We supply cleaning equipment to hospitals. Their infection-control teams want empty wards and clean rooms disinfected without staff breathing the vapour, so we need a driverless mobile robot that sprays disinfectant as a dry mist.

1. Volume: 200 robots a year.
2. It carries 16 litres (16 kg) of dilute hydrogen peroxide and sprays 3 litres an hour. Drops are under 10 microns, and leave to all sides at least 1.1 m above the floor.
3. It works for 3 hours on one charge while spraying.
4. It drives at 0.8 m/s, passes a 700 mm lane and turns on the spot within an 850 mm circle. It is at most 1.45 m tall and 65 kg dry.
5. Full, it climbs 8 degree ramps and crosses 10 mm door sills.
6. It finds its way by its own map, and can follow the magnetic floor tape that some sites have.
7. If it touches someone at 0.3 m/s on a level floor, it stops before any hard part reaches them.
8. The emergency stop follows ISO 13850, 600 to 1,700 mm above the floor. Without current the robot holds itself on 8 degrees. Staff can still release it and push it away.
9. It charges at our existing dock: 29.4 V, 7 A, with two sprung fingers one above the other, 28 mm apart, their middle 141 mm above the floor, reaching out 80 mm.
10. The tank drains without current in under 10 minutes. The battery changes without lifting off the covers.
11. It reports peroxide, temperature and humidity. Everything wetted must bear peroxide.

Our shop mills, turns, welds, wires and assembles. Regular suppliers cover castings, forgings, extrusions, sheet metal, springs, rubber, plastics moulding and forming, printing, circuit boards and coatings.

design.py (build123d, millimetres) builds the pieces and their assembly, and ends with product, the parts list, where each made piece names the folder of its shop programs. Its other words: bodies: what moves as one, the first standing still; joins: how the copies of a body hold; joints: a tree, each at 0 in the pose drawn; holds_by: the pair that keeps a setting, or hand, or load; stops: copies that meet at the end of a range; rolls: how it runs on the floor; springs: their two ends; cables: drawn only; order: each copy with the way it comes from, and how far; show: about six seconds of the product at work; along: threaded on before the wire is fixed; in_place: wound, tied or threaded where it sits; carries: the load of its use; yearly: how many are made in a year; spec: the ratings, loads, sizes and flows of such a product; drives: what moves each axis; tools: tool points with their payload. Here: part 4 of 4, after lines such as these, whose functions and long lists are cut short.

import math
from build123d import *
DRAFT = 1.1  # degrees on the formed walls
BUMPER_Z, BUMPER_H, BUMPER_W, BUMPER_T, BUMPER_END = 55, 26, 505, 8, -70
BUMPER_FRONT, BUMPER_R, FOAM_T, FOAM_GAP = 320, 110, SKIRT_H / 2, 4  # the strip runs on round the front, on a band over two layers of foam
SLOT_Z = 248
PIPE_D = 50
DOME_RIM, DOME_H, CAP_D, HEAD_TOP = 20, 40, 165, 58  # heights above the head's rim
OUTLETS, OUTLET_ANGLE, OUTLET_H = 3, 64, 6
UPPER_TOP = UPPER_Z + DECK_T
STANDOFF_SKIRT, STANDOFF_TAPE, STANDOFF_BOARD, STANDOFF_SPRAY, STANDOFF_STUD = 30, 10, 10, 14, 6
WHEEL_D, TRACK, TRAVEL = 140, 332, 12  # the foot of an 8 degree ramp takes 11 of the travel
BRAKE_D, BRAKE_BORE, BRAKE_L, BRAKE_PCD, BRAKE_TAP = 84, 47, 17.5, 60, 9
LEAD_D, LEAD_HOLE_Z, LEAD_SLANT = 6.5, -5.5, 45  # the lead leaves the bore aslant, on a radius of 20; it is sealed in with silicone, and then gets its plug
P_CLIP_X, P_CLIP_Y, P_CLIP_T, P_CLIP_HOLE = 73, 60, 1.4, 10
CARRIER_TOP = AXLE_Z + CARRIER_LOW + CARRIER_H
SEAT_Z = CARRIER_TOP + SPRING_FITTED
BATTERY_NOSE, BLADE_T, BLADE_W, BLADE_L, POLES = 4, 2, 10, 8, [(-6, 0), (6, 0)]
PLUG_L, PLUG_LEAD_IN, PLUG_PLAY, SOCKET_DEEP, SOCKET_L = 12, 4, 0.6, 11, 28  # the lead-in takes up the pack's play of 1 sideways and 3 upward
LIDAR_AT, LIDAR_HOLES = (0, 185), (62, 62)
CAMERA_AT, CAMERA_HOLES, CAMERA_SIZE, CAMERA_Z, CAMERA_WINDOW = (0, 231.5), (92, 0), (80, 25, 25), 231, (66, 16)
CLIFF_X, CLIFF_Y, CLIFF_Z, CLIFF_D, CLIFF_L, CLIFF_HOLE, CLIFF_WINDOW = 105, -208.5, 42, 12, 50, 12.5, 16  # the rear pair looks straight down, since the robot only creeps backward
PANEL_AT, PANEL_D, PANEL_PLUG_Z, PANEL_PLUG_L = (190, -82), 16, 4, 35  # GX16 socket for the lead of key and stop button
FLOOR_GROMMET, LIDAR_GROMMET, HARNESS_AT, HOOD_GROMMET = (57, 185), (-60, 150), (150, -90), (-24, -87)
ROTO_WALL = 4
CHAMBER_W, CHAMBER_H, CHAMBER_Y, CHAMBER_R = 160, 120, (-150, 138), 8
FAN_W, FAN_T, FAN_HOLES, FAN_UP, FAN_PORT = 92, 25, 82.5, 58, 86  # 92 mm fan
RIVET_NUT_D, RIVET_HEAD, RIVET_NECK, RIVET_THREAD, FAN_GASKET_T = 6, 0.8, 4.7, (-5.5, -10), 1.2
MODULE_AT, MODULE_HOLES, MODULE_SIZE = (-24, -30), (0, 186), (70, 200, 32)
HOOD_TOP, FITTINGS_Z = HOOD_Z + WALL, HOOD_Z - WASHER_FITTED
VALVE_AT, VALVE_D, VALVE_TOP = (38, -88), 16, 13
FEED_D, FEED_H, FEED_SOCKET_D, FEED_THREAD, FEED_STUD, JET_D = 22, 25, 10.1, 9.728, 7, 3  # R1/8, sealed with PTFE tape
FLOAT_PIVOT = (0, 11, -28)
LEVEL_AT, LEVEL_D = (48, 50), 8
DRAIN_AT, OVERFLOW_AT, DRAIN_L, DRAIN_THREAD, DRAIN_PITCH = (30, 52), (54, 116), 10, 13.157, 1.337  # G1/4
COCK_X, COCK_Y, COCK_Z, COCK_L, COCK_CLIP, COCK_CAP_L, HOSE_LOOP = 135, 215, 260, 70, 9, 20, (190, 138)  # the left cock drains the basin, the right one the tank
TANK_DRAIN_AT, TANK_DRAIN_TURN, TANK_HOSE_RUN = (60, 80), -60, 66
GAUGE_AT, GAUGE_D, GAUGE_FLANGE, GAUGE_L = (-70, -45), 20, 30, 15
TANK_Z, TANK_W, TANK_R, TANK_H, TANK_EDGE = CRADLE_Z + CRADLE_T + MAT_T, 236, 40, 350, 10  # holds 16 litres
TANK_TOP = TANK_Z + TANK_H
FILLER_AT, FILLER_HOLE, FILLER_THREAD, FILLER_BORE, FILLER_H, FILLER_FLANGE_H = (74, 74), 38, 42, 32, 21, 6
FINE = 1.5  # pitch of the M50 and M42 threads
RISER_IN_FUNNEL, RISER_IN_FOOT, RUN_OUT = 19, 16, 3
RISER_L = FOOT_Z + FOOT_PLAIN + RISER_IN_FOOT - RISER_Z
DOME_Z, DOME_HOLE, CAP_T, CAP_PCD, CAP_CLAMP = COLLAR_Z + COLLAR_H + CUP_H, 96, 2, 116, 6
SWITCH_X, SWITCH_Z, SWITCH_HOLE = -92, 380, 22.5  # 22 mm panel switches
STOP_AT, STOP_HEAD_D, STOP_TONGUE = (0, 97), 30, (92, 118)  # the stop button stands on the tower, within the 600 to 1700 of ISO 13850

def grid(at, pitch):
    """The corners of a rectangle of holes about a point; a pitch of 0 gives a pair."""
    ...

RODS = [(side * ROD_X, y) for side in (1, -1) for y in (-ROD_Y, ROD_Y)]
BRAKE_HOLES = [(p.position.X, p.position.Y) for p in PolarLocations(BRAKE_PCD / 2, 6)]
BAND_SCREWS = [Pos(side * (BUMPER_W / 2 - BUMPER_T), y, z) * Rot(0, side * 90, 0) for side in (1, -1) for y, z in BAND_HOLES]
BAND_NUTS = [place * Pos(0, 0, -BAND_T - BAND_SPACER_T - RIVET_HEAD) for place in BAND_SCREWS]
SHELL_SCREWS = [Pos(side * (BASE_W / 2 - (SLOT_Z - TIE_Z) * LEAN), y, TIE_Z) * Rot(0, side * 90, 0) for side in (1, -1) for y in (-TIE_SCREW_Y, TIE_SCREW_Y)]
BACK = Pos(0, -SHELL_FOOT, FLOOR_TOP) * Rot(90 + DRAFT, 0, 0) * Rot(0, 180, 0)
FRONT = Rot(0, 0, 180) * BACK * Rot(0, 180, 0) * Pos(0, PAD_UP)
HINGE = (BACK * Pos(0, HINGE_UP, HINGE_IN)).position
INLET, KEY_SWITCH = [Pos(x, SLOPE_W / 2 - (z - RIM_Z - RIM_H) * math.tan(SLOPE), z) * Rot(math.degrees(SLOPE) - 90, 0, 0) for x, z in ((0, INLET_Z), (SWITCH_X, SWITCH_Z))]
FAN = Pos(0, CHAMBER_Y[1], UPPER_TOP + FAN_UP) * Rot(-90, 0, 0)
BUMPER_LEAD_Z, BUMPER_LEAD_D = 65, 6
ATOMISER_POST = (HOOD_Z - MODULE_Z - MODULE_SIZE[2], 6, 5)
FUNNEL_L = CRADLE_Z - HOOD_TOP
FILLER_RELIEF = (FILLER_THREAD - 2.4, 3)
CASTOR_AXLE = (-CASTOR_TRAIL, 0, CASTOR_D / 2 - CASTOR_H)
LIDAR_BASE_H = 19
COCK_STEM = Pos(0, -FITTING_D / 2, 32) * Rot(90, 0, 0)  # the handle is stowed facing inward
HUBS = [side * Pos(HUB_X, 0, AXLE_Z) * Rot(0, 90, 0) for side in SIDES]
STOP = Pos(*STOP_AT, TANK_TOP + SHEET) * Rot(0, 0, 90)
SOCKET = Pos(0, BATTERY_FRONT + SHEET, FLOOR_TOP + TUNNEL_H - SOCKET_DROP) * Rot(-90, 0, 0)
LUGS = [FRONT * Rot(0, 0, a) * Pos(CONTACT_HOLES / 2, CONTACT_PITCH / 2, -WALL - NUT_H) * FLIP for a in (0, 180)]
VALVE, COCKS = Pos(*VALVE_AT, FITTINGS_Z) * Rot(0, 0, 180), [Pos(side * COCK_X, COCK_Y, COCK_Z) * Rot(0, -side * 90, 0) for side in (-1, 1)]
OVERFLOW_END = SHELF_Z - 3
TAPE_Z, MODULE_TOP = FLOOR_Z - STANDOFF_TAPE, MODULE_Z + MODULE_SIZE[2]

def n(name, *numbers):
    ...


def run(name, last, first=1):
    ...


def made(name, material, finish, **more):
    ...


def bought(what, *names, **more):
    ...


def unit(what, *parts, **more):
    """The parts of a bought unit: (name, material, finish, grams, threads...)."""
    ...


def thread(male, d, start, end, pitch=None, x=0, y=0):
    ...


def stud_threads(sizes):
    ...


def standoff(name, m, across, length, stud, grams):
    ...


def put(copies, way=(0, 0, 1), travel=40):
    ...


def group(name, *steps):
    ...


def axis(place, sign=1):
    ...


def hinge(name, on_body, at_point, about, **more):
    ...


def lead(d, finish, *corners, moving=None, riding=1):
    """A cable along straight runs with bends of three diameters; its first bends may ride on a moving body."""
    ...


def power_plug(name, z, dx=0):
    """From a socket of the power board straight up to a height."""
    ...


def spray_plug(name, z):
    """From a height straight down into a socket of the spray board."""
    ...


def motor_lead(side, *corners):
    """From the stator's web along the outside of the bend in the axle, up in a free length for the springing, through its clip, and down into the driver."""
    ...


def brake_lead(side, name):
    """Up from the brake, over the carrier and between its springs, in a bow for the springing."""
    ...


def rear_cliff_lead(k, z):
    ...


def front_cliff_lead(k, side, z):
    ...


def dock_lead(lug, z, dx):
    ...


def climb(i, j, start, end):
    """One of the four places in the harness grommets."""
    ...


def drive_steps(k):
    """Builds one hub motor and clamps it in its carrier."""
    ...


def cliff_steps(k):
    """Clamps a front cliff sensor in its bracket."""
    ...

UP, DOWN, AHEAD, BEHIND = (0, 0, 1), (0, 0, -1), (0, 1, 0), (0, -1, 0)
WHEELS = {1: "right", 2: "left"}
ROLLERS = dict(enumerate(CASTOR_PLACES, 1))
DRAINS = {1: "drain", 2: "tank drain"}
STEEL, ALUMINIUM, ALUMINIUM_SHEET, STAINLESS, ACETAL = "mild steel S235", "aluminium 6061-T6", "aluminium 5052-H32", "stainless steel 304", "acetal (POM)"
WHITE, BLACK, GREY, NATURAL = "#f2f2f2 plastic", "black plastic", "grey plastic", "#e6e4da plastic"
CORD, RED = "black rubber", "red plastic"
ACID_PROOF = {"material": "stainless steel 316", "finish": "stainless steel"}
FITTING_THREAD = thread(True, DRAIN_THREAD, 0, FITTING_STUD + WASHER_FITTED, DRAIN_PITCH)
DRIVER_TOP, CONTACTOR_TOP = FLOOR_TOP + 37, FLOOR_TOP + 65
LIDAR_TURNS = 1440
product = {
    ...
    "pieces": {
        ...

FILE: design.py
        **made("Atomiser post", "stainless steel 316", "stainless steel", threads=stud_threads(ATOMISER_POST)),
        **made("Battery tunnel", STEEL, "zinc steel"), **made("Battery bar", STEEL, "zinc steel"), **made("Battery pad", "foam", "black foam"), **made("Battery rail", ACETAL, BLACK),
        **made("Contact pad", ACETAL, BLACK), **made("Charging contact", "brass C260", "nickel"),
        **made("Power board", "FR4", "green"), **made("Spray board", "FR4", "green"),
        **made("Axle", "steel C45", "blackened steel"), **made("Hub drum", ALUMINIUM, "black anodised aluminium"), **made("Hub cover", ALUMINIUM, "black anodised aluminium"),
        **made("Tyre", "rubber CR", "black rubber"), **made("Carrier", ALUMINIUM, "aluminium"), **made("Axle clamp", "structural steel S355", "zinc steel"),
        **made("Guide rod", "bearing steel 100Cr6", "ground steel"), **made("Spring", STAINLESS, "stainless steel"), **made("Spring seat", ACETAL, NATURAL), **made("Buffer", "rubber CR", "black rubber"),
        **made("Chamber", "HDPE", GREY), **made("Drain boss", "HDPE", GREY), **made("Hood gasket", "foam", "black foam"), **made("Hood", "PP", GREY), **made("Baffle", "PP", GREY),
        **made("Hood plate", STAINLESS, "stainless steel"), **made("Fan gasket", "foam", "black foam"), **made("Slosh plate", "PP", GREY),
        **made("Air duct", "PA12", GREY), **made("Duct gasket", "foam", "black foam"),
        **made("Funnel", "PP", GREY, threads=[thread(False, PIPE_D, FUNNEL_L, FUNNEL_L - RISER_IN_FUNNEL + RUN_OUT, FINE)]),
        **made("Riser", "PVC", GREY, threads=[thread(True, PIPE_D, 0, RISER_IN_FUNNEL + RUN_OUT, FINE), thread(True, PIPE_D, RISER_L, RISER_L - RISER_IN_FOOT - RUN_OUT, FINE)]),
        **made("Cradle", STAINLESS, "stainless steel"), **made("Tank mat", "rubber EPDM", "black rubber"), **made("Tank", "HDPE", NATURAL), **made("Tank outlet", "HDPE", NATURAL),
        **made("Filler neck", "HDPE", NATURAL, threads=[thread(True, FILLER_THREAD, FILLER_FLANGE_H + FILLER_RELIEF[1], FILLER_H, FINE)]), **made("Fill cap", "PP", WHITE, threads=[thread(False, FILLER_THREAD, 0, 12, FINE)]),
        **made("Cap seal", "rubber EPDM", "black rubber"), **made("Tank cushion", "foam", "black foam"),
        # Screws and studs that go into metal take medium thread lock.
        **bought("ISO4762 M8x20", "Post screw"), **bought("ISO4762 M6x20", "Clamp screw"), **bought("ISO4762 M4x6", "Shell peg"), **bought("ISO4762 M4x5", "Shoulder peg"),
        **bought("ISO7380 M6x8", "Castor screw"), **bought("ISO7380 M6x12", "Cradle screw"), **bought("ISO7380 M6x16", "Bridge screw"),
        **unit("flanged button head screw M6 x 16, ISO 7380-2", ("Rod screw", "steel", "zinc steel", 4.7, thread(True, 6, 0, -16))),
        **unit("flanged button head screw M6 x 12, ISO 7380-2", ("Deck screw", "steel", "zinc steel", 4, thread(True, 6, 0, -12))),
        **bought("ISO7380 M5x12", "Hood screw"), **bought("ISO7380 M5x12", "Atomiser screw", **ACID_PROOF),
        **bought("ISO7380 M4x6", "Bar screw", "Computer screw"), **bought("ISO7380 M4x8", "Tunnel screw", "Unit screw", "Tape screw", "Skirt screw"),
        **bought("ISO7380 M4x10", "Edge screw"), **bought("ISO7380 M4x12", "Shelf screw"), **bought("ISO7380 M4x25", "Tie screw"),
        **bought("ISO7380 M4x20", "Cap screw", "Filter screw", "Band screw", **ACID_PROOF), **bought("ISO7380 M4x40", "Fan screw", **ACID_PROOF),
        **bought("ISO7380 M3x5", "Sensor screw", "Bracket screw"), **bought("ISO7380 M3x8", "Socket screw"), **bought("ISO7380 M3x10", "Hub screw"),
        **bought("ISO7380 M3x6", "Power board screw", "Spray board screw", "Core screw", "Lidar screw", "Clip screw", "Camera screw", "Cock clip screw"),
        **bought("ISO10642 M4x20", "Rail screw"), **bought("ISO10642 M3x10", "Shell screw"), **bought("ISO10642 M4x35", "Brake screw"),
        **bought("ISO4032 M3", "Contact nut"), **bought("ISO10511 M3", "Lug nut"), **bought("ISO4035 M6", "Antenna nut"),
        **bought("CLINCH M4", "Clinch nut"), **bought("CLINCH M3", "Socket nut"), **bought("STUD M3x20", "Contact stud"),
        **bought("STANDOFF M3x10", "Clinch standoff"), **bought("STANDOFF M3x14", "Board standoff"), **bought("ISO2338 4x20", "Hinge pin"), **bought("MAGNET 6x3", "Hatch magnet"),
        **bought("BEARING 6003", "Cover bearing inner", "Cover bearing outer"), **bought("BEARING 6002", "Drum bearing inner", "Drum bearing outer"),
        **bought("ORING 49.5x2", "Pipe ring", material="rubber FKM"), **bought("ORING 7.5x1.5", "Outlet ring", material="rubber FKM"),
        **standoff("Skirt standoff", 4, 7, STANDOFF_SKIRT, STANDOFF_STUD, 10), **standoff("Tape standoff", 4, 7, STANDOFF_TAPE, STANDOFF_STUD, 3.3),
        **unit("uninsulated cable lug for M3, 2.5 mm2", ("Contact lug", "copper, tinned", "tin", 0.6)),
        **unit("nylon cable clamp for 6.5 mm, one M3 screw", ("Lead clip", "pa6", BLACK, 0.7)),
        **unit("blind rivet nut M4, flat head, sheet 3-5, stainless", ("Rivet nut", "stainless steel 316", "stainless steel", 1.4, thread(False, 4, *RIVET_THREAD))),
        **unit("linear ball bush 12 x 21 x 30, standard, 410 N", ("Bush", "bearing steel", "ground steel", 32)),
        **unit("shaft circlip DIN 471 12 x 1, groove 11.5 x 1.1", ("Rod circlip", "spring steel", "blackened spring steel", 0.5)),
        **unit("shaft circlip DIN 471 17 x 1, groove 16.2 x 1.1", ("Stator circlip", "spring steel", "blackened spring steel", 0.83)),
        **unit("parallel key DIN6885 A 5 x 5 x 12, steel C45", ("Stator key", "steel C45", "bright steel", 2.14)),
        **unit("rotary shaft seal 17 x 30 x 7, type A, nbr", ("Shaft seal", "rubber", "black rubber", 7.4)),
        **unit("sealing washer 26 x 16 x 2, FKM", ("Float valve seal", "rubber FKM", "black rubber", 1.2)),
        **unit("sealing washer 16 x 8 x 2, FKM", ("Level switch seal", "rubber FKM", "black rubber", 0.6)),
        **unit("sealing washer 19 x 13.2 x 2 for G1/4, FKM", ("Drain seal", "rubber FKM", "black rubber", 0.6)),
        **unit("rubber grommet for a 14 mm hole, 14 x 10, 6.5 mm panel", ("Floor grommet", "rubber", CORD, 1.2)),
        **unit("rubber grommet for a 14 mm hole, 14 x 4, 3.5 mm panel", ("Lidar grommet", "rubber", CORD, 1.7)),
        **unit("rubber grommet for a 16 mm hole, 16 x 12, 3.5 mm panel", ("Overflow grommet", "rubber", CORD, 1.3), ("Drain grommet", "rubber", CORD, 1.3)),
        **unit("T-section gap seal 10 x 4.2, skinned EPDM sponge, self-adhesive, cut to length", ("Deck seal", "foam EPDM", "#f2f2f2 rubber", 26)),
        **unit("rubber grommet for a 14 mm hole, 14 x 6, 3 mm panel", ("Hood grommet", "rubber EPDM", CORD, 1.4)),
        **unit("rubber grommet for a 25 mm hole, 25 x 19, 3.5 mm panel", ("Harness grommet", "rubber", CORD, 2.4)),
        **unit("swivel castor, top plate 60 x 60, 75 x 25 rubber tread, 60 kg", ("Castor plate", "zinc steel", "zinc steel", 90), ("Castor fork", "steel", "black paint", 140), ("Castor wheel", "rubber", "black rubber", 92)),
        **unit("thin spring-applied brake 5 N m, 24 V 10 W, closes in 30 ms, hollow, 84 x 17.5",
               ("Brake body", "steel", "zinc steel", 400, *[thread(False, 4, 0, BRAKE_TAP, x=x, y=y) for x, y in BRAKE_HOLES]), ("Brake disc", "steel with friction linings", "dark grey", 30)),
        **unit("frameless outer-rotor brushless motor 110 x 20, 24 V 100 W, 5 N m, with Hall sensors", ("Stator", "electrical steel and copper", "copper", 820), ("Rotor", "steel and NdFeB", "bright steel", 320)),
        **unit("magnetic ring encoder 56 x 40, 1024 lines, 5 V", ("Encoder head", "pa6", "green plastic", 4), ("Encoder ring", "ferrite", "dark grey", 12)),
        **unit("lithium battery pack 24 V 36 Ah, 7S8P of 21700 cells, with protection board, 40 A fuse and thermistor, cased, with a touch-proof plug", ("Battery", "aluminium", "blue paint", 5400)),
        **unit("shrouded blade battery socket, 2 poles, 45 A", ("Battery socket", "pa6", BLACK, 22), ("Battery contact", "phosphor bronze", "silver", 8)),
        **unit("two-axis brushless servo driver 24 V, 15 A each, 30 A peak, CAN, with a forward limit input for each axis, coasts when off", ("Motor driver", "aluminium", "black anodised aluminium", 480)),
        **unit("DC contactor 50 A, coil 24 V 3 W", ("Contactor", "pa6", BLACK, 190)),
        **unit("fanless navigation computer 12 V 15 W, with inertial sensor and Wi-Fi", ("Computer", "aluminium", "dark grey paint", 620)),
        **unit("magnetic tape guide sensor 12 V, CAN", ("Tape sensor", "aluminium", "black anodised aluminium", 130)),
        **unit("safety edge switch strip 26 x 8, normally closed, 24 V 2 A, self-adhesive, cut to length", ("Safety edge", "rubber EPDM", "black rubber", 220)),
        **unit("depth camera 5 V 2.5 W, USB, 100 x 75 degrees", ("Camera", "aluminium", "black anodised aluminium", 75)),
        **unit("optical cliff sensor M12 x 1, laser time of flight to 0.5 m, 12 V, NPN, with two nuts",
               ("Cliff sensor", "pbt", BLACK, 14, thread(True, CLIFF_D, 0, CLIFF_L, 1)), ("Cliff nut", "pbt", BLACK, 1, thread(False, CLIFF_D, 0, 4, 1))),
        **unit("ultrasonic through-wall level sensor 5 V, with its coupling pad", ("Tank gauge", "abs", BLACK, 15)),
        **unit("circular connector GX16, 7 pins, keyed, 5 A", ("Panel socket", "zinc alloy", "nickel", 9, thread(True, PANEL_D, 0, -9, 1), thread(True, PANEL_D, 2, 10, 1)),
               ("Panel nut", "brass", "nickel", 2, thread(False, PANEL_D, 0, 3, 1)), ("Panel plug", "zinc alloy", "nickel", 16, thread(False, PANEL_D, 0, 6, 1))),
        **unit("2D lidar 5 V 3 W, 25 m, 10 Hz, with its own motor", ("Lidar base", "aluminium", BLACK, 130), ("Lidar head", "pc", BLACK, 60)),
        **unit("hydrogen peroxide sensor 5 V, 0 to 100 ppm", ("Peroxide sensor", "abs", GREY, 60)),
        **unit("temperature and humidity probe 5 V, one-wire", ("Climate probe", "abs", NATURAL, 10)),
        **unit("loudspeaker 52 mm, 8 ohm 5 W", ("Speaker", "steel", "blackened steel", 110)),
        **unit("Wi-Fi stub antenna, M6 stud", ("Antenna", "abs", BLACK, 15, thread(True, 6, 0, -8))),
        **unit("submerged ultrasonic atomiser, ten discs, 1.7 MHz, 24 V 150 W, 3 L/h, for battery supply",
               ("Atomiser", "stainless steel 316", "stainless steel", 1100, *[thread(False, 6, MODULE_SIZE[2], MODULE_SIZE[2] - 12, x=x, y=y) for x, y in grid((0, 0), MODULE_HOLES)])),
        **unit("axial fan 92 x 92 x 25, sealed brushless motor 24 V 9 W for battery supply, 7000 rpm, 180 m3/h, 200 Pa", ("Fan frame", "pbt, glass-filled", BLACK, 50), ("Fan rotor", "pbt, glass-filled", "dark grey plastic", 35)),
        **unit("louvred fan filter guard 120 x 120, with snap-on cover and mat", ("Fan filter", "pp", WHITE, 55)),
        **unit("float valve M16, inlet Rp1/8, PP", ("Float valve", "PP", NATURAL, 12, thread(True, VALVE_D, 0, VALVE_TOP, FINE), thread(False, FEED_THREAD, VALVE_TOP, VALVE_TOP - FEED_STUD - 2, 0.907)),
               ("Float arm", "PP", NATURAL, 12), ("Float valve nut", "PP", NATURAL, 2, thread(False, VALVE_D, 0, 6, FINE))),
        **unit("solenoid valve 2/2, normally closed, 24 V 4 W, bore 3, R1/8, PVDF and FKM", ("Feed valve", "PVDF", BLACK, 75, thread(True, FEED_THREAD, 0, -FEED_STUD, 0.907))),
        **unit("two-point float level switch M8, PVDF", ("Level switch", "PVDF", NATURAL, 14, thread(True, LEVEL_D, 0, 14)), ("Level switch nut", "PVDF", NATURAL, 1, thread(False, LEVEL_D, 0, 4))),
        **unit("push-in drain cock for 12 mm tube, with spout, PP", ("Drain valve", "PP", NATURAL, 10), ("Drain handle", "PP", "blue plastic", 2)),
        **unit("push-in end cap for 12 mm tube, PP and FKM", ("Drain cap", "PP", NATURAL, 3)),
        **unit("push-in swivel elbow G1/4 for 12 mm tube, PP and FKM", ("Drain elbow", "PP", NATURAL, 10, FITTING_THREAD)),
        **unit("push-in fitting G1/4 for 12 mm tube, PP and FKM", ("Overflow union", "PP", NATURAL, 6, FITTING_THREAD)),
        **unit("polyolefin elastomer push-in tube 12 x 8, 400 long", ("Drain hose", "TPE", NATURAL, 23), flexible=True), **unit("soft polyethylene tube 12 x 9, 250 long", ("Overflow hose", "LDPE", NATURAL, 11)),
        **unit("polyolefin elastomer push-in tube 12 x 8, 410 long", ("Tank hose", "TPE", NATURAL, 23), flexible=True),
        **unit("nylon pipe clip for 18 mm, one M3 screw", ("Cock clip", "pa6", NATURAL, 2)),
        **unit("mushroom emergency stop for a 22.5 hole, latching, two NC contacts 24 V 3 A", ("Stop body", "pa6", "yellow plastic", 14, thread(True, 22, -0.5, -13, FINE)), ("Stop head", "pa6", RED, 14),
               ("Stop nut", "pa6", GREY, 4, thread(False, 22, 0, 6, FINE)), ("Stop contacts", "pa6", GREY, 28)),
        **unit("key switch for a 22.5 hole, three positions, two NO contacts 24 V 3 A", ("Key body", "pa6", BLACK, 12, thread(True, 22, -0.5, -13, FINE)), ("Key lock", "zinc alloy", "chrome", 24),
               ("Key nut", "pa6", GREY, 3, thread(False, 22, 0, 6, FINE)), ("Key contacts", "pa6", GREY, 28)),
    },
    "bodies": {
        "frame": ["Floor plate-1"],  # with the battery, which slides out, and the fill cap, which unscrews
        **{f"{side} carrier": [f"{name}-{k}" for name in ("Carrier", "Axle", "Axle clamp", "Stator", "Stator key", "Stator circlip", "Encoder head", "Cover bearing inner", "Drum bearing inner", "Brake body")]
           + run("Brake screw", 3 * k, 3 * k - 2) + n("Clamp screw", 2 * k - 1, 2 * k) + n("Bush", 2 * k - 1, 2 * k, 2 * k + 3, 2 * k + 4) for k, side in WHEELS.items()},
        **{f"{side} wheel": [f"{name}-{k}" for name in ("Hub drum", "Hub cover", "Tyre", "Rotor", "Encoder ring", "Shaft seal", "Cover bearing outer", "Drum bearing outer", "Brake disc")]
           + run("Hub screw", 6 * k, 6 * k - 5) for k, side in WHEELS.items()},
        **{f"swivel {i}": n("Castor fork", i) for i in ROLLERS}, **{f"castor {i}": n("Castor wheel", i) for i in ROLLERS}, **{name: n("Drain handle", k) for k, name in DRAINS.items()},
        "lidar": ["Lidar head-1"], "fan": ["Fan rotor-1"], "float": ["Float arm-1"], "stop button": ["Stop head-1"], "key": ["Key lock-1"],
        "hatch": ["Hatch-1", "Hatch pull-1", *run("Hatch magnet", 2)],
    },

    "joins": [
        *[[f"{a}-{k}", f"{b}-{k}", how] for k in WHEELS for a, b, how in (
            ("Tyre", "Hub drum", "glue"), ("Rotor", "Hub drum", "glue"), ("Encoder ring", "Hub cover", "glue"), ("Encoder head", "Stator", "glue"), ("Shaft seal", "Hub cover", "press"),
            ("Cover bearing outer", "Hub cover", "press"), ("Drum bearing outer", "Hub drum", "press"))],
        *[[f"{ring} bearing inner-{k}", f"Axle-{k}", "press"] for k in WHEELS for ring in ("Cover", "Drum")],  # push fits, h6, on the still axle
        *[[f"Bush-{k}", f"Carrier-{(k - 1) % 4 // 2 + 1}", "glue"] for k in range(1, 9)],  # retaining compound
        *[[copy, "Battery tunnel-1", "press"] for copy in run("Clinch nut", 6) + run("Socket nut", 2) + run("Clinch standoff", 4)],
        *[[copy, "Upper deck-1", "press"] for copy in run("Board standoff", 4)],
        *[[f"Contact stud-{k}", f"Charging contact-{2 - k % 2}", "press"] for k in range(1, 5)],  # clinched by their flush heads, which are left out
        *[[copy, "Hatch sill-1", "glue"] for copy in run("Hinge pin", 2)],
        *[[copy, "Hatch-1", "glue"] for copy in ["Hatch pull-1", *run("Hatch magnet", 2)]],
        *[[f"Rivet nut-{k}", wall, "crimp"] for k, wall in enumerate(4 * ["Chamber-1"] + 4 * ["Shoulder-1"] + 3 * ["Head-1"] + 4 * ["Skirt-1"], 1)],
        *[[f"Buffer-{k + 1}", f"Guide rod-{k % 4 + 1}", "press"] for k in range(8)],
        ["Safety edge-1", "Bumper band-1", "glue"], ["Deck seal-1", "Lower deck-1", "glue"], ["Battery pad-1", "Battery bar-1", "glue"], ["Duct gasket-1", "Air duct-1", "glue"],  # self-adhesive
        *[[f"Bumper foam-{k + 2}", other, "glue"] for k in (1, 2) for other in ("Skirt-1", f"Bumper foam-{k}")], *[[copy, "Bumper band-1", "glue"] for copy in run("Band spacer", 2)],
        *[[copy, "Front shell-1", "glue"] for copy in ["Camera pane-1", *run("Cliff pane", 2)]], ["Level window-1", "Tower front-1", "glue"], *[[copy, "Shoulder-1", "glue"] for copy in run("Shoulder block", 4)],
        *[[f"{a}-{k}", b, "snap"] for a, k, b in (("Floor grommet", 1, "Floor plate-1"), ("Lidar grommet", 1, "Lower deck-1"), ("Harness grommet", 1, "Lower deck-1"), ("Harness grommet", 2, "Upper deck-1"), ("Hood grommet", 1, "Hood-1"),
                                                   ("Overflow grommet", 1, "Lower deck-1"), ("Drain grommet", 1, "Upper deck-1"))],
        *[[f"Rod circlip-{k}", f"Guide rod-{k}", "snap"] for k in range(1, 5)], *[[f"Stator circlip-{k}", f"Axle-{k}", "snap"] for k in WHEELS],
        *[[copy, "Chamber-1", "weld"] for copy in run("Drain boss", 2)], *[[copy, "Tank-1", "weld"] for copy in ("Tank outlet-1", "Filler neck-1", "Drain boss-3")],  # spin welds
        ["Funnel-1", "Hood-1", "weld"], ["Baffle-1", "Hood-1", "weld"], *[[copy, "Hood-1", "weld"] for copy in run("Slosh plate", 2)], ["Collar-1", "Head-1", "weld"], ["Tower front-1", "Tower-1", "weld"],  # hot-gas welds
        *[[tube, f"Drain {fitting}-{k}", "press"] for k, tube in enumerate(("Drain hose-1", "Tank hose-1"), 1) for fitting in ("elbow", "valve")],
        *[[f"Drain valve-{k}", f"Drain cap-{k}", "press"] for k in DRAINS], ["Overflow hose-1", "Overflow union-1", "press"],  # all pushed through the fittings' collets and O-rings
        *[[f"Drain valve-{k}", f"Cock clip-{k}", "clamp"] for k in DRAINS],
    ],
    "joints": [
        *[{"name": f"{side} springing", "type": "slide", "on": "frame", "moves": f"{side} carrier", "at": [*RODS[2 * k - 1], CARRIER_TOP], "axis": UP, "range": [-TRAVEL, TRAVEL]} for k, side in WHEELS.items()],
        *[hinge(f"{side} wheel", f"{side} carrier", HUBS[k - 1].position, (-1, 0, 0)) for k, side in WHEELS.items()],
        *[hinge(f"swivel {i}", "frame", place.position, UP) for i, place in ROLLERS.items()],
        *[hinge(f"castor {i}", f"swivel {i}", (place * Pos(CASTOR_AXLE)).position, (-1, 0, 0)) for i, place in ROLLERS.items()],
        hinge("lidar", "frame", (*LIDAR_AT, SLOT_Z + LIDAR_BASE_H), UP),
        hinge("fan", "frame", FAN.position, axis(FAN)),
        hinge("float", "frame", (VALVE * Pos(FLOAT_PIVOT)).position, (-1, 0, 0), range=[0, 20], holds_by="load"),
        *[hinge(name, "frame", (COCKS[k - 1] * COCK_STEM).position, BEHIND, range=[0, 90], holds_by=[f"Drain valve-{k}", f"Drain handle-{k}"]) for k, name in DRAINS.items()],
        hinge("key", "frame", KEY_SWITCH.position, axis(KEY_SWITCH), range=[-45, 45], holds_by=["Key body-1", "Key lock-1"]),  # run, off, push
        hinge("hatch", "frame", HINGE, (1, 0, 0), range=[0, 90 - DRAFT], holds_by=["Hatch magnet-1", "Battery bar-1"]),
        {"name": "stop button", "type": "slide", "on": "frame", "moves": "stop button", "at": list(STOP.position), "axis": DOWN, "range": [0, 5], "holds_by": ["Stop body-1", "Stop head-1"]},
    ],
    "stops": [
        *[{"joint": f"{side} springing", "at": -TRAVEL, "between": [f"Bush-{2 * k}", f"Buffer-{2 * k}"]} for k, side in WHEELS.items()],
        *[{"joint": f"{side} springing", "at": TRAVEL, "between": [f"Bush-{2 * k + 4}", f"Buffer-{2 * k + 4}"]} for k, side in WHEELS.items()],
        {"joint": "hatch", "at": 0, "between": ["Hatch magnet-1", "Battery bar-1"]}, {"joint": "hatch", "at": 90 - DRAFT, "between": ["Hatch-1", "Hatch sill-1"]},
    ],
    "springs": [{"copy": f"Spring-{k}", "from": ["frame", [x, y, SEAT_Z]], "to": [f"{WHEELS[(k + 1) // 2]} carrier", [x, y, CARRIER_TOP]]} for k, (x, y) in enumerate(RODS, 1)],
    "drives": [
        *[{"joint": f"{side} wheel", "by": [f"Stator-{k}", f"Rotor-{k}"], "rated": 5, "peak": 12, "speed": 655, "brake": True} for k, side in WHEELS.items()],  # 0.8 m/s
        {"joint": "lidar", "by": ["Lidar base-1", "Lidar head-1"], "rated": 0.01, "peak": 0.02, "speed": 3600},
        {"joint": "fan", "by": ["Fan frame-1", "Fan rotor-1"], "rated": 0.008, "peak": 0.015, "speed": 42000},  # 45 m3/h up the mast, 7 m/s at the outlets
    ],
    "rolls": {"along": AHEAD, "wheels": [[f"{side} wheel", f"Tyre-{k}"] for k, side in WHEELS.items()] + [[f"castor {i}", f"Castor wheel-{i}"] for i in ROLLERS]},
    "tools": [{"on": "Tank-1", "at": [0, 0, TANK_Z + TANK_H / 2], "payload_kg": 16}],  # the liquid in the tank, as a load at its middle
    "carries": [{"on": ["Tank-1"], "newtons": 160}],
    # Rails, all from the 24 V 36 Ah battery (21 to 29.4 V, which every 24 V unit takes) through the 30 A fuse on the power board:
    #   24 V power, 25 A at peak, behind the contactor: motor driver (7 A, 16 A at peak), and through a 10 A fuse the spray board's atomiser, fan and feed valve (7 A)
    #   24 V logic, 2.8 A, with the key at "run". Through the stop button's first contact and the safety edge, in series, it feeds the contactor's coil (0.13 A)
    #   and both brakes (0.42 A each), so either stops and holds the robot without the controller; the button's second contact goes to the controller.
    #   Once the robot stands, the controller may bridge the edge, never the button, and back off: the pressed edge keeps the driver's forward limit inputs dead
    #   24 V to the brakes alone, 0.84 A, with the key at "push": the robot is wheeled by hand, stop button pressed or not, and the drives stay dead.
    #   It parks with a tenth of its charge left, which frees the brakes for four hours; a dead pack is changed through the hatch
    #   12 V, 2 A, from the power board: computer, tape sensor and four cliff sensors; the computer gives lidar and camera 5 V, 1.1 A
    #   behind a 2 A fuse on the spray board: the fan, 0.4 A, and the feed valve, 0.17 A, which opens only while the fan runs and the upper float is down
    #   5 V, 1 A on the spray board, from the logic rail through a 1 A fuse and the link cable, so that its sensors and speaker work on in a stop; 3.3 V on each board for its controller
    #   dock, 29.4 V 7 A, whose sprung fingers reach over the safety edge: charging contacts, through two diodes and a 10 A fuse to the battery
    # Each motor's phases, Hall sensors and encoder share one cable to the driver. The spray board switches atomiser and fan, and reads level switch,
    # tank gauge, peroxide sensor and climate probe. The power board switches the brakes and reads safety edge and cliff sensors; CAN links it to computer,
    # driver, tape sensor and spray board. The key's lead lies slack round the chamber, and unplugs once the shoulder is lifted a hand's width;
    # the stop button's four cores run on from the key up the tank's corner, and come off with the shoulder.
    "cables": [
        *[lead(5, colour, *power_plug("battery", 230, 0.6 * x), (x, 100, 230), (x, 100, SOCKET.position.Z), (SOCKET * Pos(x, 0, SOCKET_L)).position) for colour, (x, _) in zip((CORD, RED), POLES)],
        lead(5, RED, *power_plug("contactor", 221, -3.6), (35, 150, 221), (78, 150, 221), (78, 150, CONTACTOR_TOP)),
        lead(5, RED, *power_plug("contactor", 214, 3.6), (98, 150, 214), (98, 150, CONTACTOR_TOP)),
        lead(3, CORD, *power_plug("coil", 200), (80, -40, 200), (80, 105, 200), (95, 110, 120), (95, 126, 120)),
        lead(7, CORD, *power_plug("driver", 208), (10, 180, 208), (10, 180, DRIVER_TOP)),
        lead(4, GREY, *power_plug("bus", 200), (-62, -24, 200), (-62, 150, 200), (-80, 180, 200), (-80, 180, DRIVER_TOP)),
        lead(LEAD_D, CORD, *motor_lead(1, (P_CLIP_X, 90, 165), (10, 120, 165), (10, 120, DRIVER_TOP)), moving="right carrier", riding=2),
        lead(LEAD_D, CORD, *motor_lead(-1, (-80, 120, DRIVER_TOP)), moving="left carrier", riding=2),
        *[lead(3, RED, *brake_lead(sign, side), moving=f"{side} carrier") for sign, side in zip((1, -1), WHEELS.values())],
        *[lead(3, GREY, *rear_cliff_lead(k, 238)) for k in (1, 2)], lead(3, GREY, *front_cliff_lead(3, -1, 207)), lead(3, GREY, *front_cliff_lead(4, 1, 232)),
        lead(4, CORD, (-25, CAMERA_AT[1] - CAMERA_SIZE[1] / 2, 233), (-25, 190, 233), (-86, 70, 233), (-86, -150, 233), (-86, -150, 188), (-54, -150, 188)),
        lead(3.5, RED, *dock_lead(LUGS[0], 212, -2)), lead(3.5, CORD, *dock_lead(LUGS[1], 240, 2)),
        lead(3, GREY, *power_plug("tape", 236), (56, 186.5, 236), (56, 186.5, 50), (56, 196, 50)),
        lead(3, CORD, *power_plug("edge", 240), (59, 183, 240), (59, 183, 63), (0, 183, BUMPER_LEAD_Z), (0, BUMPER_FRONT - BUMPER_T, BUMPER_LEAD_Z)),
        lead(4, CORD, *power_plug("computer", 199), (0, -105, 199)),
        lead(4, CORD, (-32.5, 168, 264), (*LIDAR_GROMMET, 264), (*LIDAR_GROMMET, 228), (-80, 60, 228), (-80, -170, 228), (-80, -170, 188), (-54, -170, 188)),
        lead(3, CORD, (170, -133, 312), (170, -115, 312), (170, -115, 334), (178, -86, 334), *climb(1, 1, 334, 234), (175, -86, 234), (175, -140, 234), (80, -180, 234), (80, -180, 188), (54, -180, 188)),
        lead(6, CORD, *power_plug("sprayer", 216), (80, -115, 216), *climb(-1, -1, 216, 350), *spray_plug("power", 350)),
        lead(4, GREY, *power_plug("link", 208), (80, -108, 208), (125, -104, 208), *climb(-1, 1, 208, 340), *spray_plug("link", 340)),
        lead(5, "yellow plastic", *power_plug("panel", 225), (68, -125, 225), (154, -130, 225), *climb(1, -1, 225, 272), (*PANEL_AT, 272), (*PANEL_AT, UPPER_TOP - 9)),
        lead(5, "yellow plastic", (*PANEL_AT, UPPER_TOP + PANEL_PLUG_Z + PANEL_PLUG_L), (*PANEL_AT, 362), (120, -178, 362), (-120, -178, 356), (-178, -120, 356), (-178, 110, 356), (-125, 169, 356), (SWITCH_X - 9.9, 169, 356)),
        lead(4, "yellow plastic", (SWITCH_X + 9.9, 169, 356), (-67, 169, 356), (-67, 155, 400), (-110, 155, 400), (-110, 110, 400),
             *[(x, y, TANK_TOP - down) for x, y, down in ((-109, 109, 2), (-88, 118.5, 2.5), (0, 118.5, 2.5), (0, 118.5, 23), (0, STOP_AT[1] + 9.9, 35))]),
        lead(6, CORD, (*HOOD_GROMMET, MODULE_TOP), (*HOOD_GROMMET, 455), (25, -60, 449), (120, -58, 445), (120, -40, 385), *spray_plug("atomiser", 360)),
        lead(3, RED, (46, 150, 350), (128, 150, 350), (128, 30, 350), *spray_plug("fan", 350)),
        lead(3, RED, (75, -99, 449.5), (75, -112, 449.5), (118, -112, 445), (118, -112, 400), *spray_plug("feed", 368)),
        lead(3, GREY, (GAUGE_AT[0] + GAUGE_D / 2, GAUGE_AT[1], 457), (108, GAUGE_AT[1], 457), (108, -20, 395), *spray_plug("tank", 368)),
        lead(3, GREY, (*LEVEL_AT, FITTINGS_Z + 14), (*LEVEL_AT, 454), (115, 45, 448), (115, 35, 400), *spray_plug("level", 380)),
        lead(3, GREY, (-130, 160, 310), (-70, 160, 310), (-55, 184, 310), (95, 184, 310), (116, 160, 338), (135, 118, 338), *spray_plug("gas", 338)),
        lead(3, GREY, (-96, 200, 310), (102, 200, 310), (122, 170, 342), (150, 115, 342), *spray_plug("climate", 342)),
        lead(3, RED, (150, 130, 326), (150, 110, 326), (178, 85, 335), *spray_plug("speaker", 335)),
    ],
    "order": [
        {"put": ["Floor plate-1"]}, put("Floor grommet-1", UP, 10),
        put(run("Chassis post", 4)), put(run("Post screw", 4), DOWN, 25),
        put(run("Cliff sensor", 2), UP, 40), put(run("Cliff nut", 2), UP, 20), put(n("Cliff nut", 5, 6), DOWN, 35),
        put(run("Bridge post", 12), UP, 15), put(run("Castor bridge", 4), UP, 15), put(run("Bridge screw", 12), UP, 20),
        put(run("Guide rod", 4)), put(run("Rod screw", 4), DOWN, 20), put(run("Buffer", 4), UP, 180),
        drive_steps(1), put("@drive 1", UP, 250), drive_steps(2), put("@drive 2", UP, 250),
        put(run("Buffer", 8, 5), UP, 105), put(run("Spring", 4), UP, 105), put(run("Spring seat", 4), UP, 90), put(run("Rod circlip", 4), UP, 10),
        put([*run("Battery rail", 2), "Hatch sill-1"]), put(run("Rail screw", 6), UP, 25),
        group("tunnel", {"put": ["Battery tunnel-1"]}, put(run("Clinch nut", 4) + run("Clinch standoff", 4), DOWN, 12), put(n("Clinch nut", 5, 6), AHEAD, 5), put(run("Socket nut", 2), BEHIND, 5),
              put(["Battery socket-1", *run("Battery contact", 2)], AHEAD, 10), put(run("Socket screw", 2), AHEAD, 10)),
        put("@tunnel", UP, 180), put(run("Tunnel screw", 6), UP, 12),
        put(["Motor driver-1", "Contactor-1", "Computer-1", "Power board-1"]), put(run("Unit screw", 6) + run("Computer screw", 4) + run("Power board screw", 4), UP, 12),
        put("Battery-1", BEHIND, 310), group("bar", {"put": ["Battery bar-1"]}, put("Battery pad-1", AHEAD, 10)), put("@bar", BEHIND, 10), put(run("Bar screw", 2), BEHIND, 10),
        group("hatch", {"put": ["Hatch-1"]}, put("Hatch pull-1", axis(BACK), 10), put(run("Hatch magnet", 2), AHEAD, 6)),
        put("@hatch", BEHIND, 20), put("Hinge pin-1", (1, 0, 0), 25), put("Hinge pin-2", (-1, 0, 0), 25),
        put(run("Shell peg", 8), UP, 12),
        *[put([f"Castor {part}-{k}" for part in ("plate", "fork", "wheel")], DOWN, 35) for k in ROLLERS],
        *[{"put": [f"Castor screw-{k + 1}" for k in range(16) if k // 2 % 2 == (side > 0)], "path": [[0, 0, -12], [4 * side, 0, 0], [0, 0, -100]]} for side in (-1, 1)],
        put(run("Tape standoff", 2) + run("Skirt standoff", 9), DOWN, 12), put("Tape sensor-1", DOWN, 10), put(run("Tape screw", 2), DOWN, 12),
        group("skirt", {"put": ["Skirt-1"]}, *[put(n("Rivet nut", k + 12, k + 13), axis(BAND_NUTS[k]), 15) for k in (0, 2)], *[put(n("Bumper foam", k, k + 1), AHEAD, 110) for k in (3, 1)]),
        put("@skirt", DOWN, 80), put(run("Skirt screw", 4), DOWN, 12),
        group("band", {"put": ["Bumper band-1"]}, put(run("Band spacer", 2), UP, 45), put("Safety edge-1", AHEAD, 400)),
        put("@band", DOWN, 85), *[put(n("Band screw", k + 1, k + 2), axis(BAND_SCREWS[k]), 25) for k in (0, 2)], put("Bumper shelf-1", DOWN, 40), put(run("Shelf screw", 5), DOWN, 15),
        cliff_steps(1), cliff_steps(2),
        group("lower deck", {"put": ["Lower deck-1"]}, put(["Lidar grommet-1", "Harness grommet-1", "Overflow grommet-1", *run("Cock clip", 2), *run("Edge post", 2)], UP, 10), put(run("Cock clip screw", 2), UP, 10),
              put(run("Shell tie", 2) + run("Lead clip", 2) + ["Camera-1"], DOWN, 10), put("@cliff 1", DOWN, 10), put("@cliff 2", DOWN, 10),
              put(run("Tie screw", 2) + run("Clip screw", 2) + run("Camera screw", 2) + run("Bracket screw", 4), DOWN, 30)),
        put("@lower deck"), put(run("Deck screw", 4), UP, 15), put(run("Slot post", 4), UP, 20), put("Core-1", UP, 60), put(run("Core screw", 4), UP, 12),
        put(["Lidar base-1", "Lidar head-1"]), put(run("Lidar screw", 4), UP, 12),
        group("sprayer",
              {"put": ["Upper deck-1"]}, put(run("Board standoff", 4), DOWN, 20), put(["Harness grommet-2", "Drain grommet-1"], UP, 10), put(run("Hood post", 6)), put(run("Hood screw", 6), DOWN, 15),
              put(["Peroxide sensor-1", "Climate probe-1", "Speaker-1", "Antenna-1", "Panel socket-1"], UP, 12), put(["Antenna nut-1", "Panel nut-1"], DOWN, 10), put("Spray board-1"),
              put(run("Spray board screw", 4) + run("Sensor screw", 8) + run("Shoulder peg", 4), UP, 10),
              group("chamber",
                    {"put": ["Chamber-1"]}, put(run("Drain boss", 2), DOWN, 10), put(run("Drain seal", 2), DOWN, 10), put("Drain elbow-1", DOWN, 15), put("Overflow union-1", DOWN, 15),
                    put(run("Rivet nut", 4), AHEAD, 15), put("Fan gasket-1", AHEAD, 10),
                    put(["Fan frame-1", "Fan rotor-1"], AHEAD, 10), put("Air duct-1", AHEAD, 10), put(run("Fan screw", 4), AHEAD, 45), put("Duct gasket-1", axis(INLET), 10)),
              put("@chamber", UP, 150), put("Hood gasket-1", UP, 10),
              group("hood",
                    {"put": ["Hood-1"]}, put("Funnel-1", UP, 10), put("Baffle-1", DOWN, 10), put(run("Slosh plate", 2), DOWN, 10), put("Hood grommet-1", UP, 10), put(["Float valve seal-1", "Level switch seal-1"], DOWN, 10),
                    put(["Float valve-1", "Float arm-1"], DOWN, 30), put("Level switch-1", DOWN, 20), put(["Float valve nut-1", "Level switch nut-1"], UP, 25), put("Hood plate-1"), put("Feed valve-1", UP, 15),
                    group("atomiser", {"put": ["Atomiser-1"]}, put(run("Atomiser post", 2), UP, 15)), put("@atomiser", DOWN, 60), put(run("Atomiser screw", 2), UP, 15)),
              put("@hood", UP, 130), put(run("Hood screw", 12, 7), UP, 15)),
        put("@sprayer", UP, 60), put(run("Edge screw", 2), UP, 12), put(run("Column", 4), UP, 20),
        put("Overflow hose-1", DOWN, 245), {"put": ["Drain hose-1"], "in_place": "threaded"}, put(["Drain valve-1", "Drain handle-1"], (1, 0, 0), 20), put("Drain cap-1", (1, 0, 0), 16),
        put("Cradle-1"), put(run("Cradle screw", 4), UP, 15), put("Tank gauge-1", UP, 20), put("Panel plug-1", UP, 10),
        put("Tank mat-1", UP, 80), put("Riser-1", UP, 100),
        group("tank", {"put": ["Tank-1"]}, put(["Tank outlet-1", "Drain boss-3"], DOWN, 10), put("Filler neck-1", UP, 10), put(["Outlet ring-1", "Drain seal-3"], DOWN, 10), put("Drain elbow-2", DOWN, 15)),
        put("@tank", UP, 440), {"put": ["Tank hose-1"], "in_place": "threaded"}, put(["Drain valve-2", "Drain handle-2"], (-1, 0, 0), 20), put("Drain cap-2", (-1, 0, 0), 16),
        group("shoulder",
              {"put": ["Shoulder-1"]}, put(run("Shoulder block", 4), DOWN, 70), put(run("Rivet nut", 8, 5), axis(INLET), 15), put("Fan filter-1", axis(INLET), 10), put(run("Filter screw", 4), axis(INLET), 25),
              put(["Key body-1", "Key lock-1"], axis(KEY_SWITCH), 20), put("Key nut-1", axis(KEY_SWITCH, -1), 15), put("Key contacts-1", axis(KEY_SWITCH, -1), 10)),
        put("@shoulder", UP, 580),
        group("stop", {"put": ["Stop plate-1"]}, put(["Stop body-1", "Stop head-1"], UP, 20), put("Stop nut-1", DOWN, 15), put("Stop contacts-1", DOWN, 10)),
        put("@stop", UP, 60), put("Tank cushion-1", UP, 50),
        group("tower", {"put": ["Tower-1"]}, put("Tower front-1", AHEAD, 20), put("Level window-1", BEHIND, 10)), put("@tower", UP, 350), put("Foot flange-1"),
        group("fill cap", {"put": ["Fill cap-1"]}, put("Cap seal-1", DOWN, 20)), put("@fill cap", UP, 20),
        group("foot", {"put": ["Pipe foot-1"]}, put("Pipe ring-1", UP, 20), put("Pipe ring-3", DOWN, 10)), put("@foot", UP, 35), put("Mist pipe-1", UP, 45),
        group("head", {"put": ["Head-1"]}, put("Collar-1", DOWN, 10), put("Pipe ring-2", DOWN, 20), put(run("Rivet nut", 11, 9), UP, 15), put("Top cap-1", UP, 15), put(run("Cap screw", 3), UP, 25)),
        put("@head", UP, 30),
        *[group(f"contact {k}", {"put": n("Charging contact", k)}, put(n("Contact stud", k, k + 2), axis(FRONT), 25)) for k in (1, 2)],
        group("front", {"put": ["Front shell-1"]}, put("Contact pad-1", axis(FRONT), 10), put("@contact 1", axis(FRONT), 25), put("@contact 2", axis(FRONT), 25),
              *[put(run(name, count), axis(FRONT, -1), 15) for name, count in (("Camera pane", 1), ("Cliff pane", 2), ("Contact nut", 4), ("Contact lug", 2), ("Lug nut", 2))]),
        *[{"put": [half], "path": [[0, 0, 6], [0, side * 270, 0]]} for half, side in (("@front", 1), ("Rear shell-1", -1))],
        *[put(n("Shell screw", k + 1, k + 2), axis(SHELL_SCREWS[k]), 15) for k in (0, 2)], {"put": ["Deck seal-1"], "in_place": "wound"},
    ],
    "show": [
        {"move": {"key": -45, **{f"swivel {i}": 180 for i in ROLLERS}}, "seconds": 0.5},
        {"move": {"roll": -100, "lidar": 0.4 * LIDAR_TURNS}, "seconds": 1},  # it reverses only to creep off its dock or off what it has touched, along the way it came
        {"move": {**{f"swivel {i}": 0 for i in ROLLERS}, "lidar": 0.5 * LIDAR_TURNS}, "seconds": 0.5},
        {"move": {"roll": 350, "lidar": 1.2 * LIDAR_TURNS, "fan": 2 * LIDAR_TURNS}, "seconds": 1.8, "steady": True},
        {"move": {"right springing": 6, "left springing": 6, "float": 12, "lidar": 1.5 * LIDAR_TURNS, "fan": 3 * LIDAR_TURNS}, "seconds": 0.6},
        {"move": {"right springing": 0, "left springing": 0, "float": 0, "lidar": 2 * LIDAR_TURNS, "fan": 4 * LIDAR_TURNS}, "seconds": 0.6},
        {"move": {"roll": 700, "lidar": 3 * LIDAR_TURNS, "fan": 6 * LIDAR_TURNS}, "seconds": 1.5, "steady": True},
    ],
    "spec": {
        "size": [BUMPER_W, None, DOME_Z + HEAD_TOP],
        "grams": 55000,
        "volts": 24, "watts": 220, "run_hours": 3,
        "loads": [{"joint": f"{side} wheel", "newton_metres": 12} for side in WHEELS.values()],
        "flows": [
            {"of": "air", "bar": 0.002, "in": [0, CHAMBER_Y[1] - 2 * ROTO_WALL, UPPER_TOP + FAN_UP], "out": [0, CAP_D / 2 - 12, DOME_Z + DOME_H + OUTLET_H / 2], "bore": 5},
            {"of": "hydrogen peroxide solution", "bar": 0.04, "in": [*VALVE_AT, TANK_Z + 3 * ROTO_WALL], "out": [*VALVE_AT, MODULE_TOP + 15], "open": {"float": 15}, "shut": {"float": 0}, "bore": 1.5},
            {"of": "hydrogen peroxide solution", "bar": 0.002, "in": [*OVERFLOW_AT, UPPER_TOP], "out": [*OVERFLOW_AT, OVERFLOW_END + 3], "bore": 8},  # the overflow passes twice what the jet gives
            {"of": "hydrogen peroxide solution", "bar": 0.06, "in": [*TANK_DRAIN_AT, TANK_Z + ROTO_WALL / 2], "out": [COCK_X - COCK_L + 3, COCK_Y, COCK_Z], "open": {"tank drain": 90}, "bore": 6},
        ],
    },
}
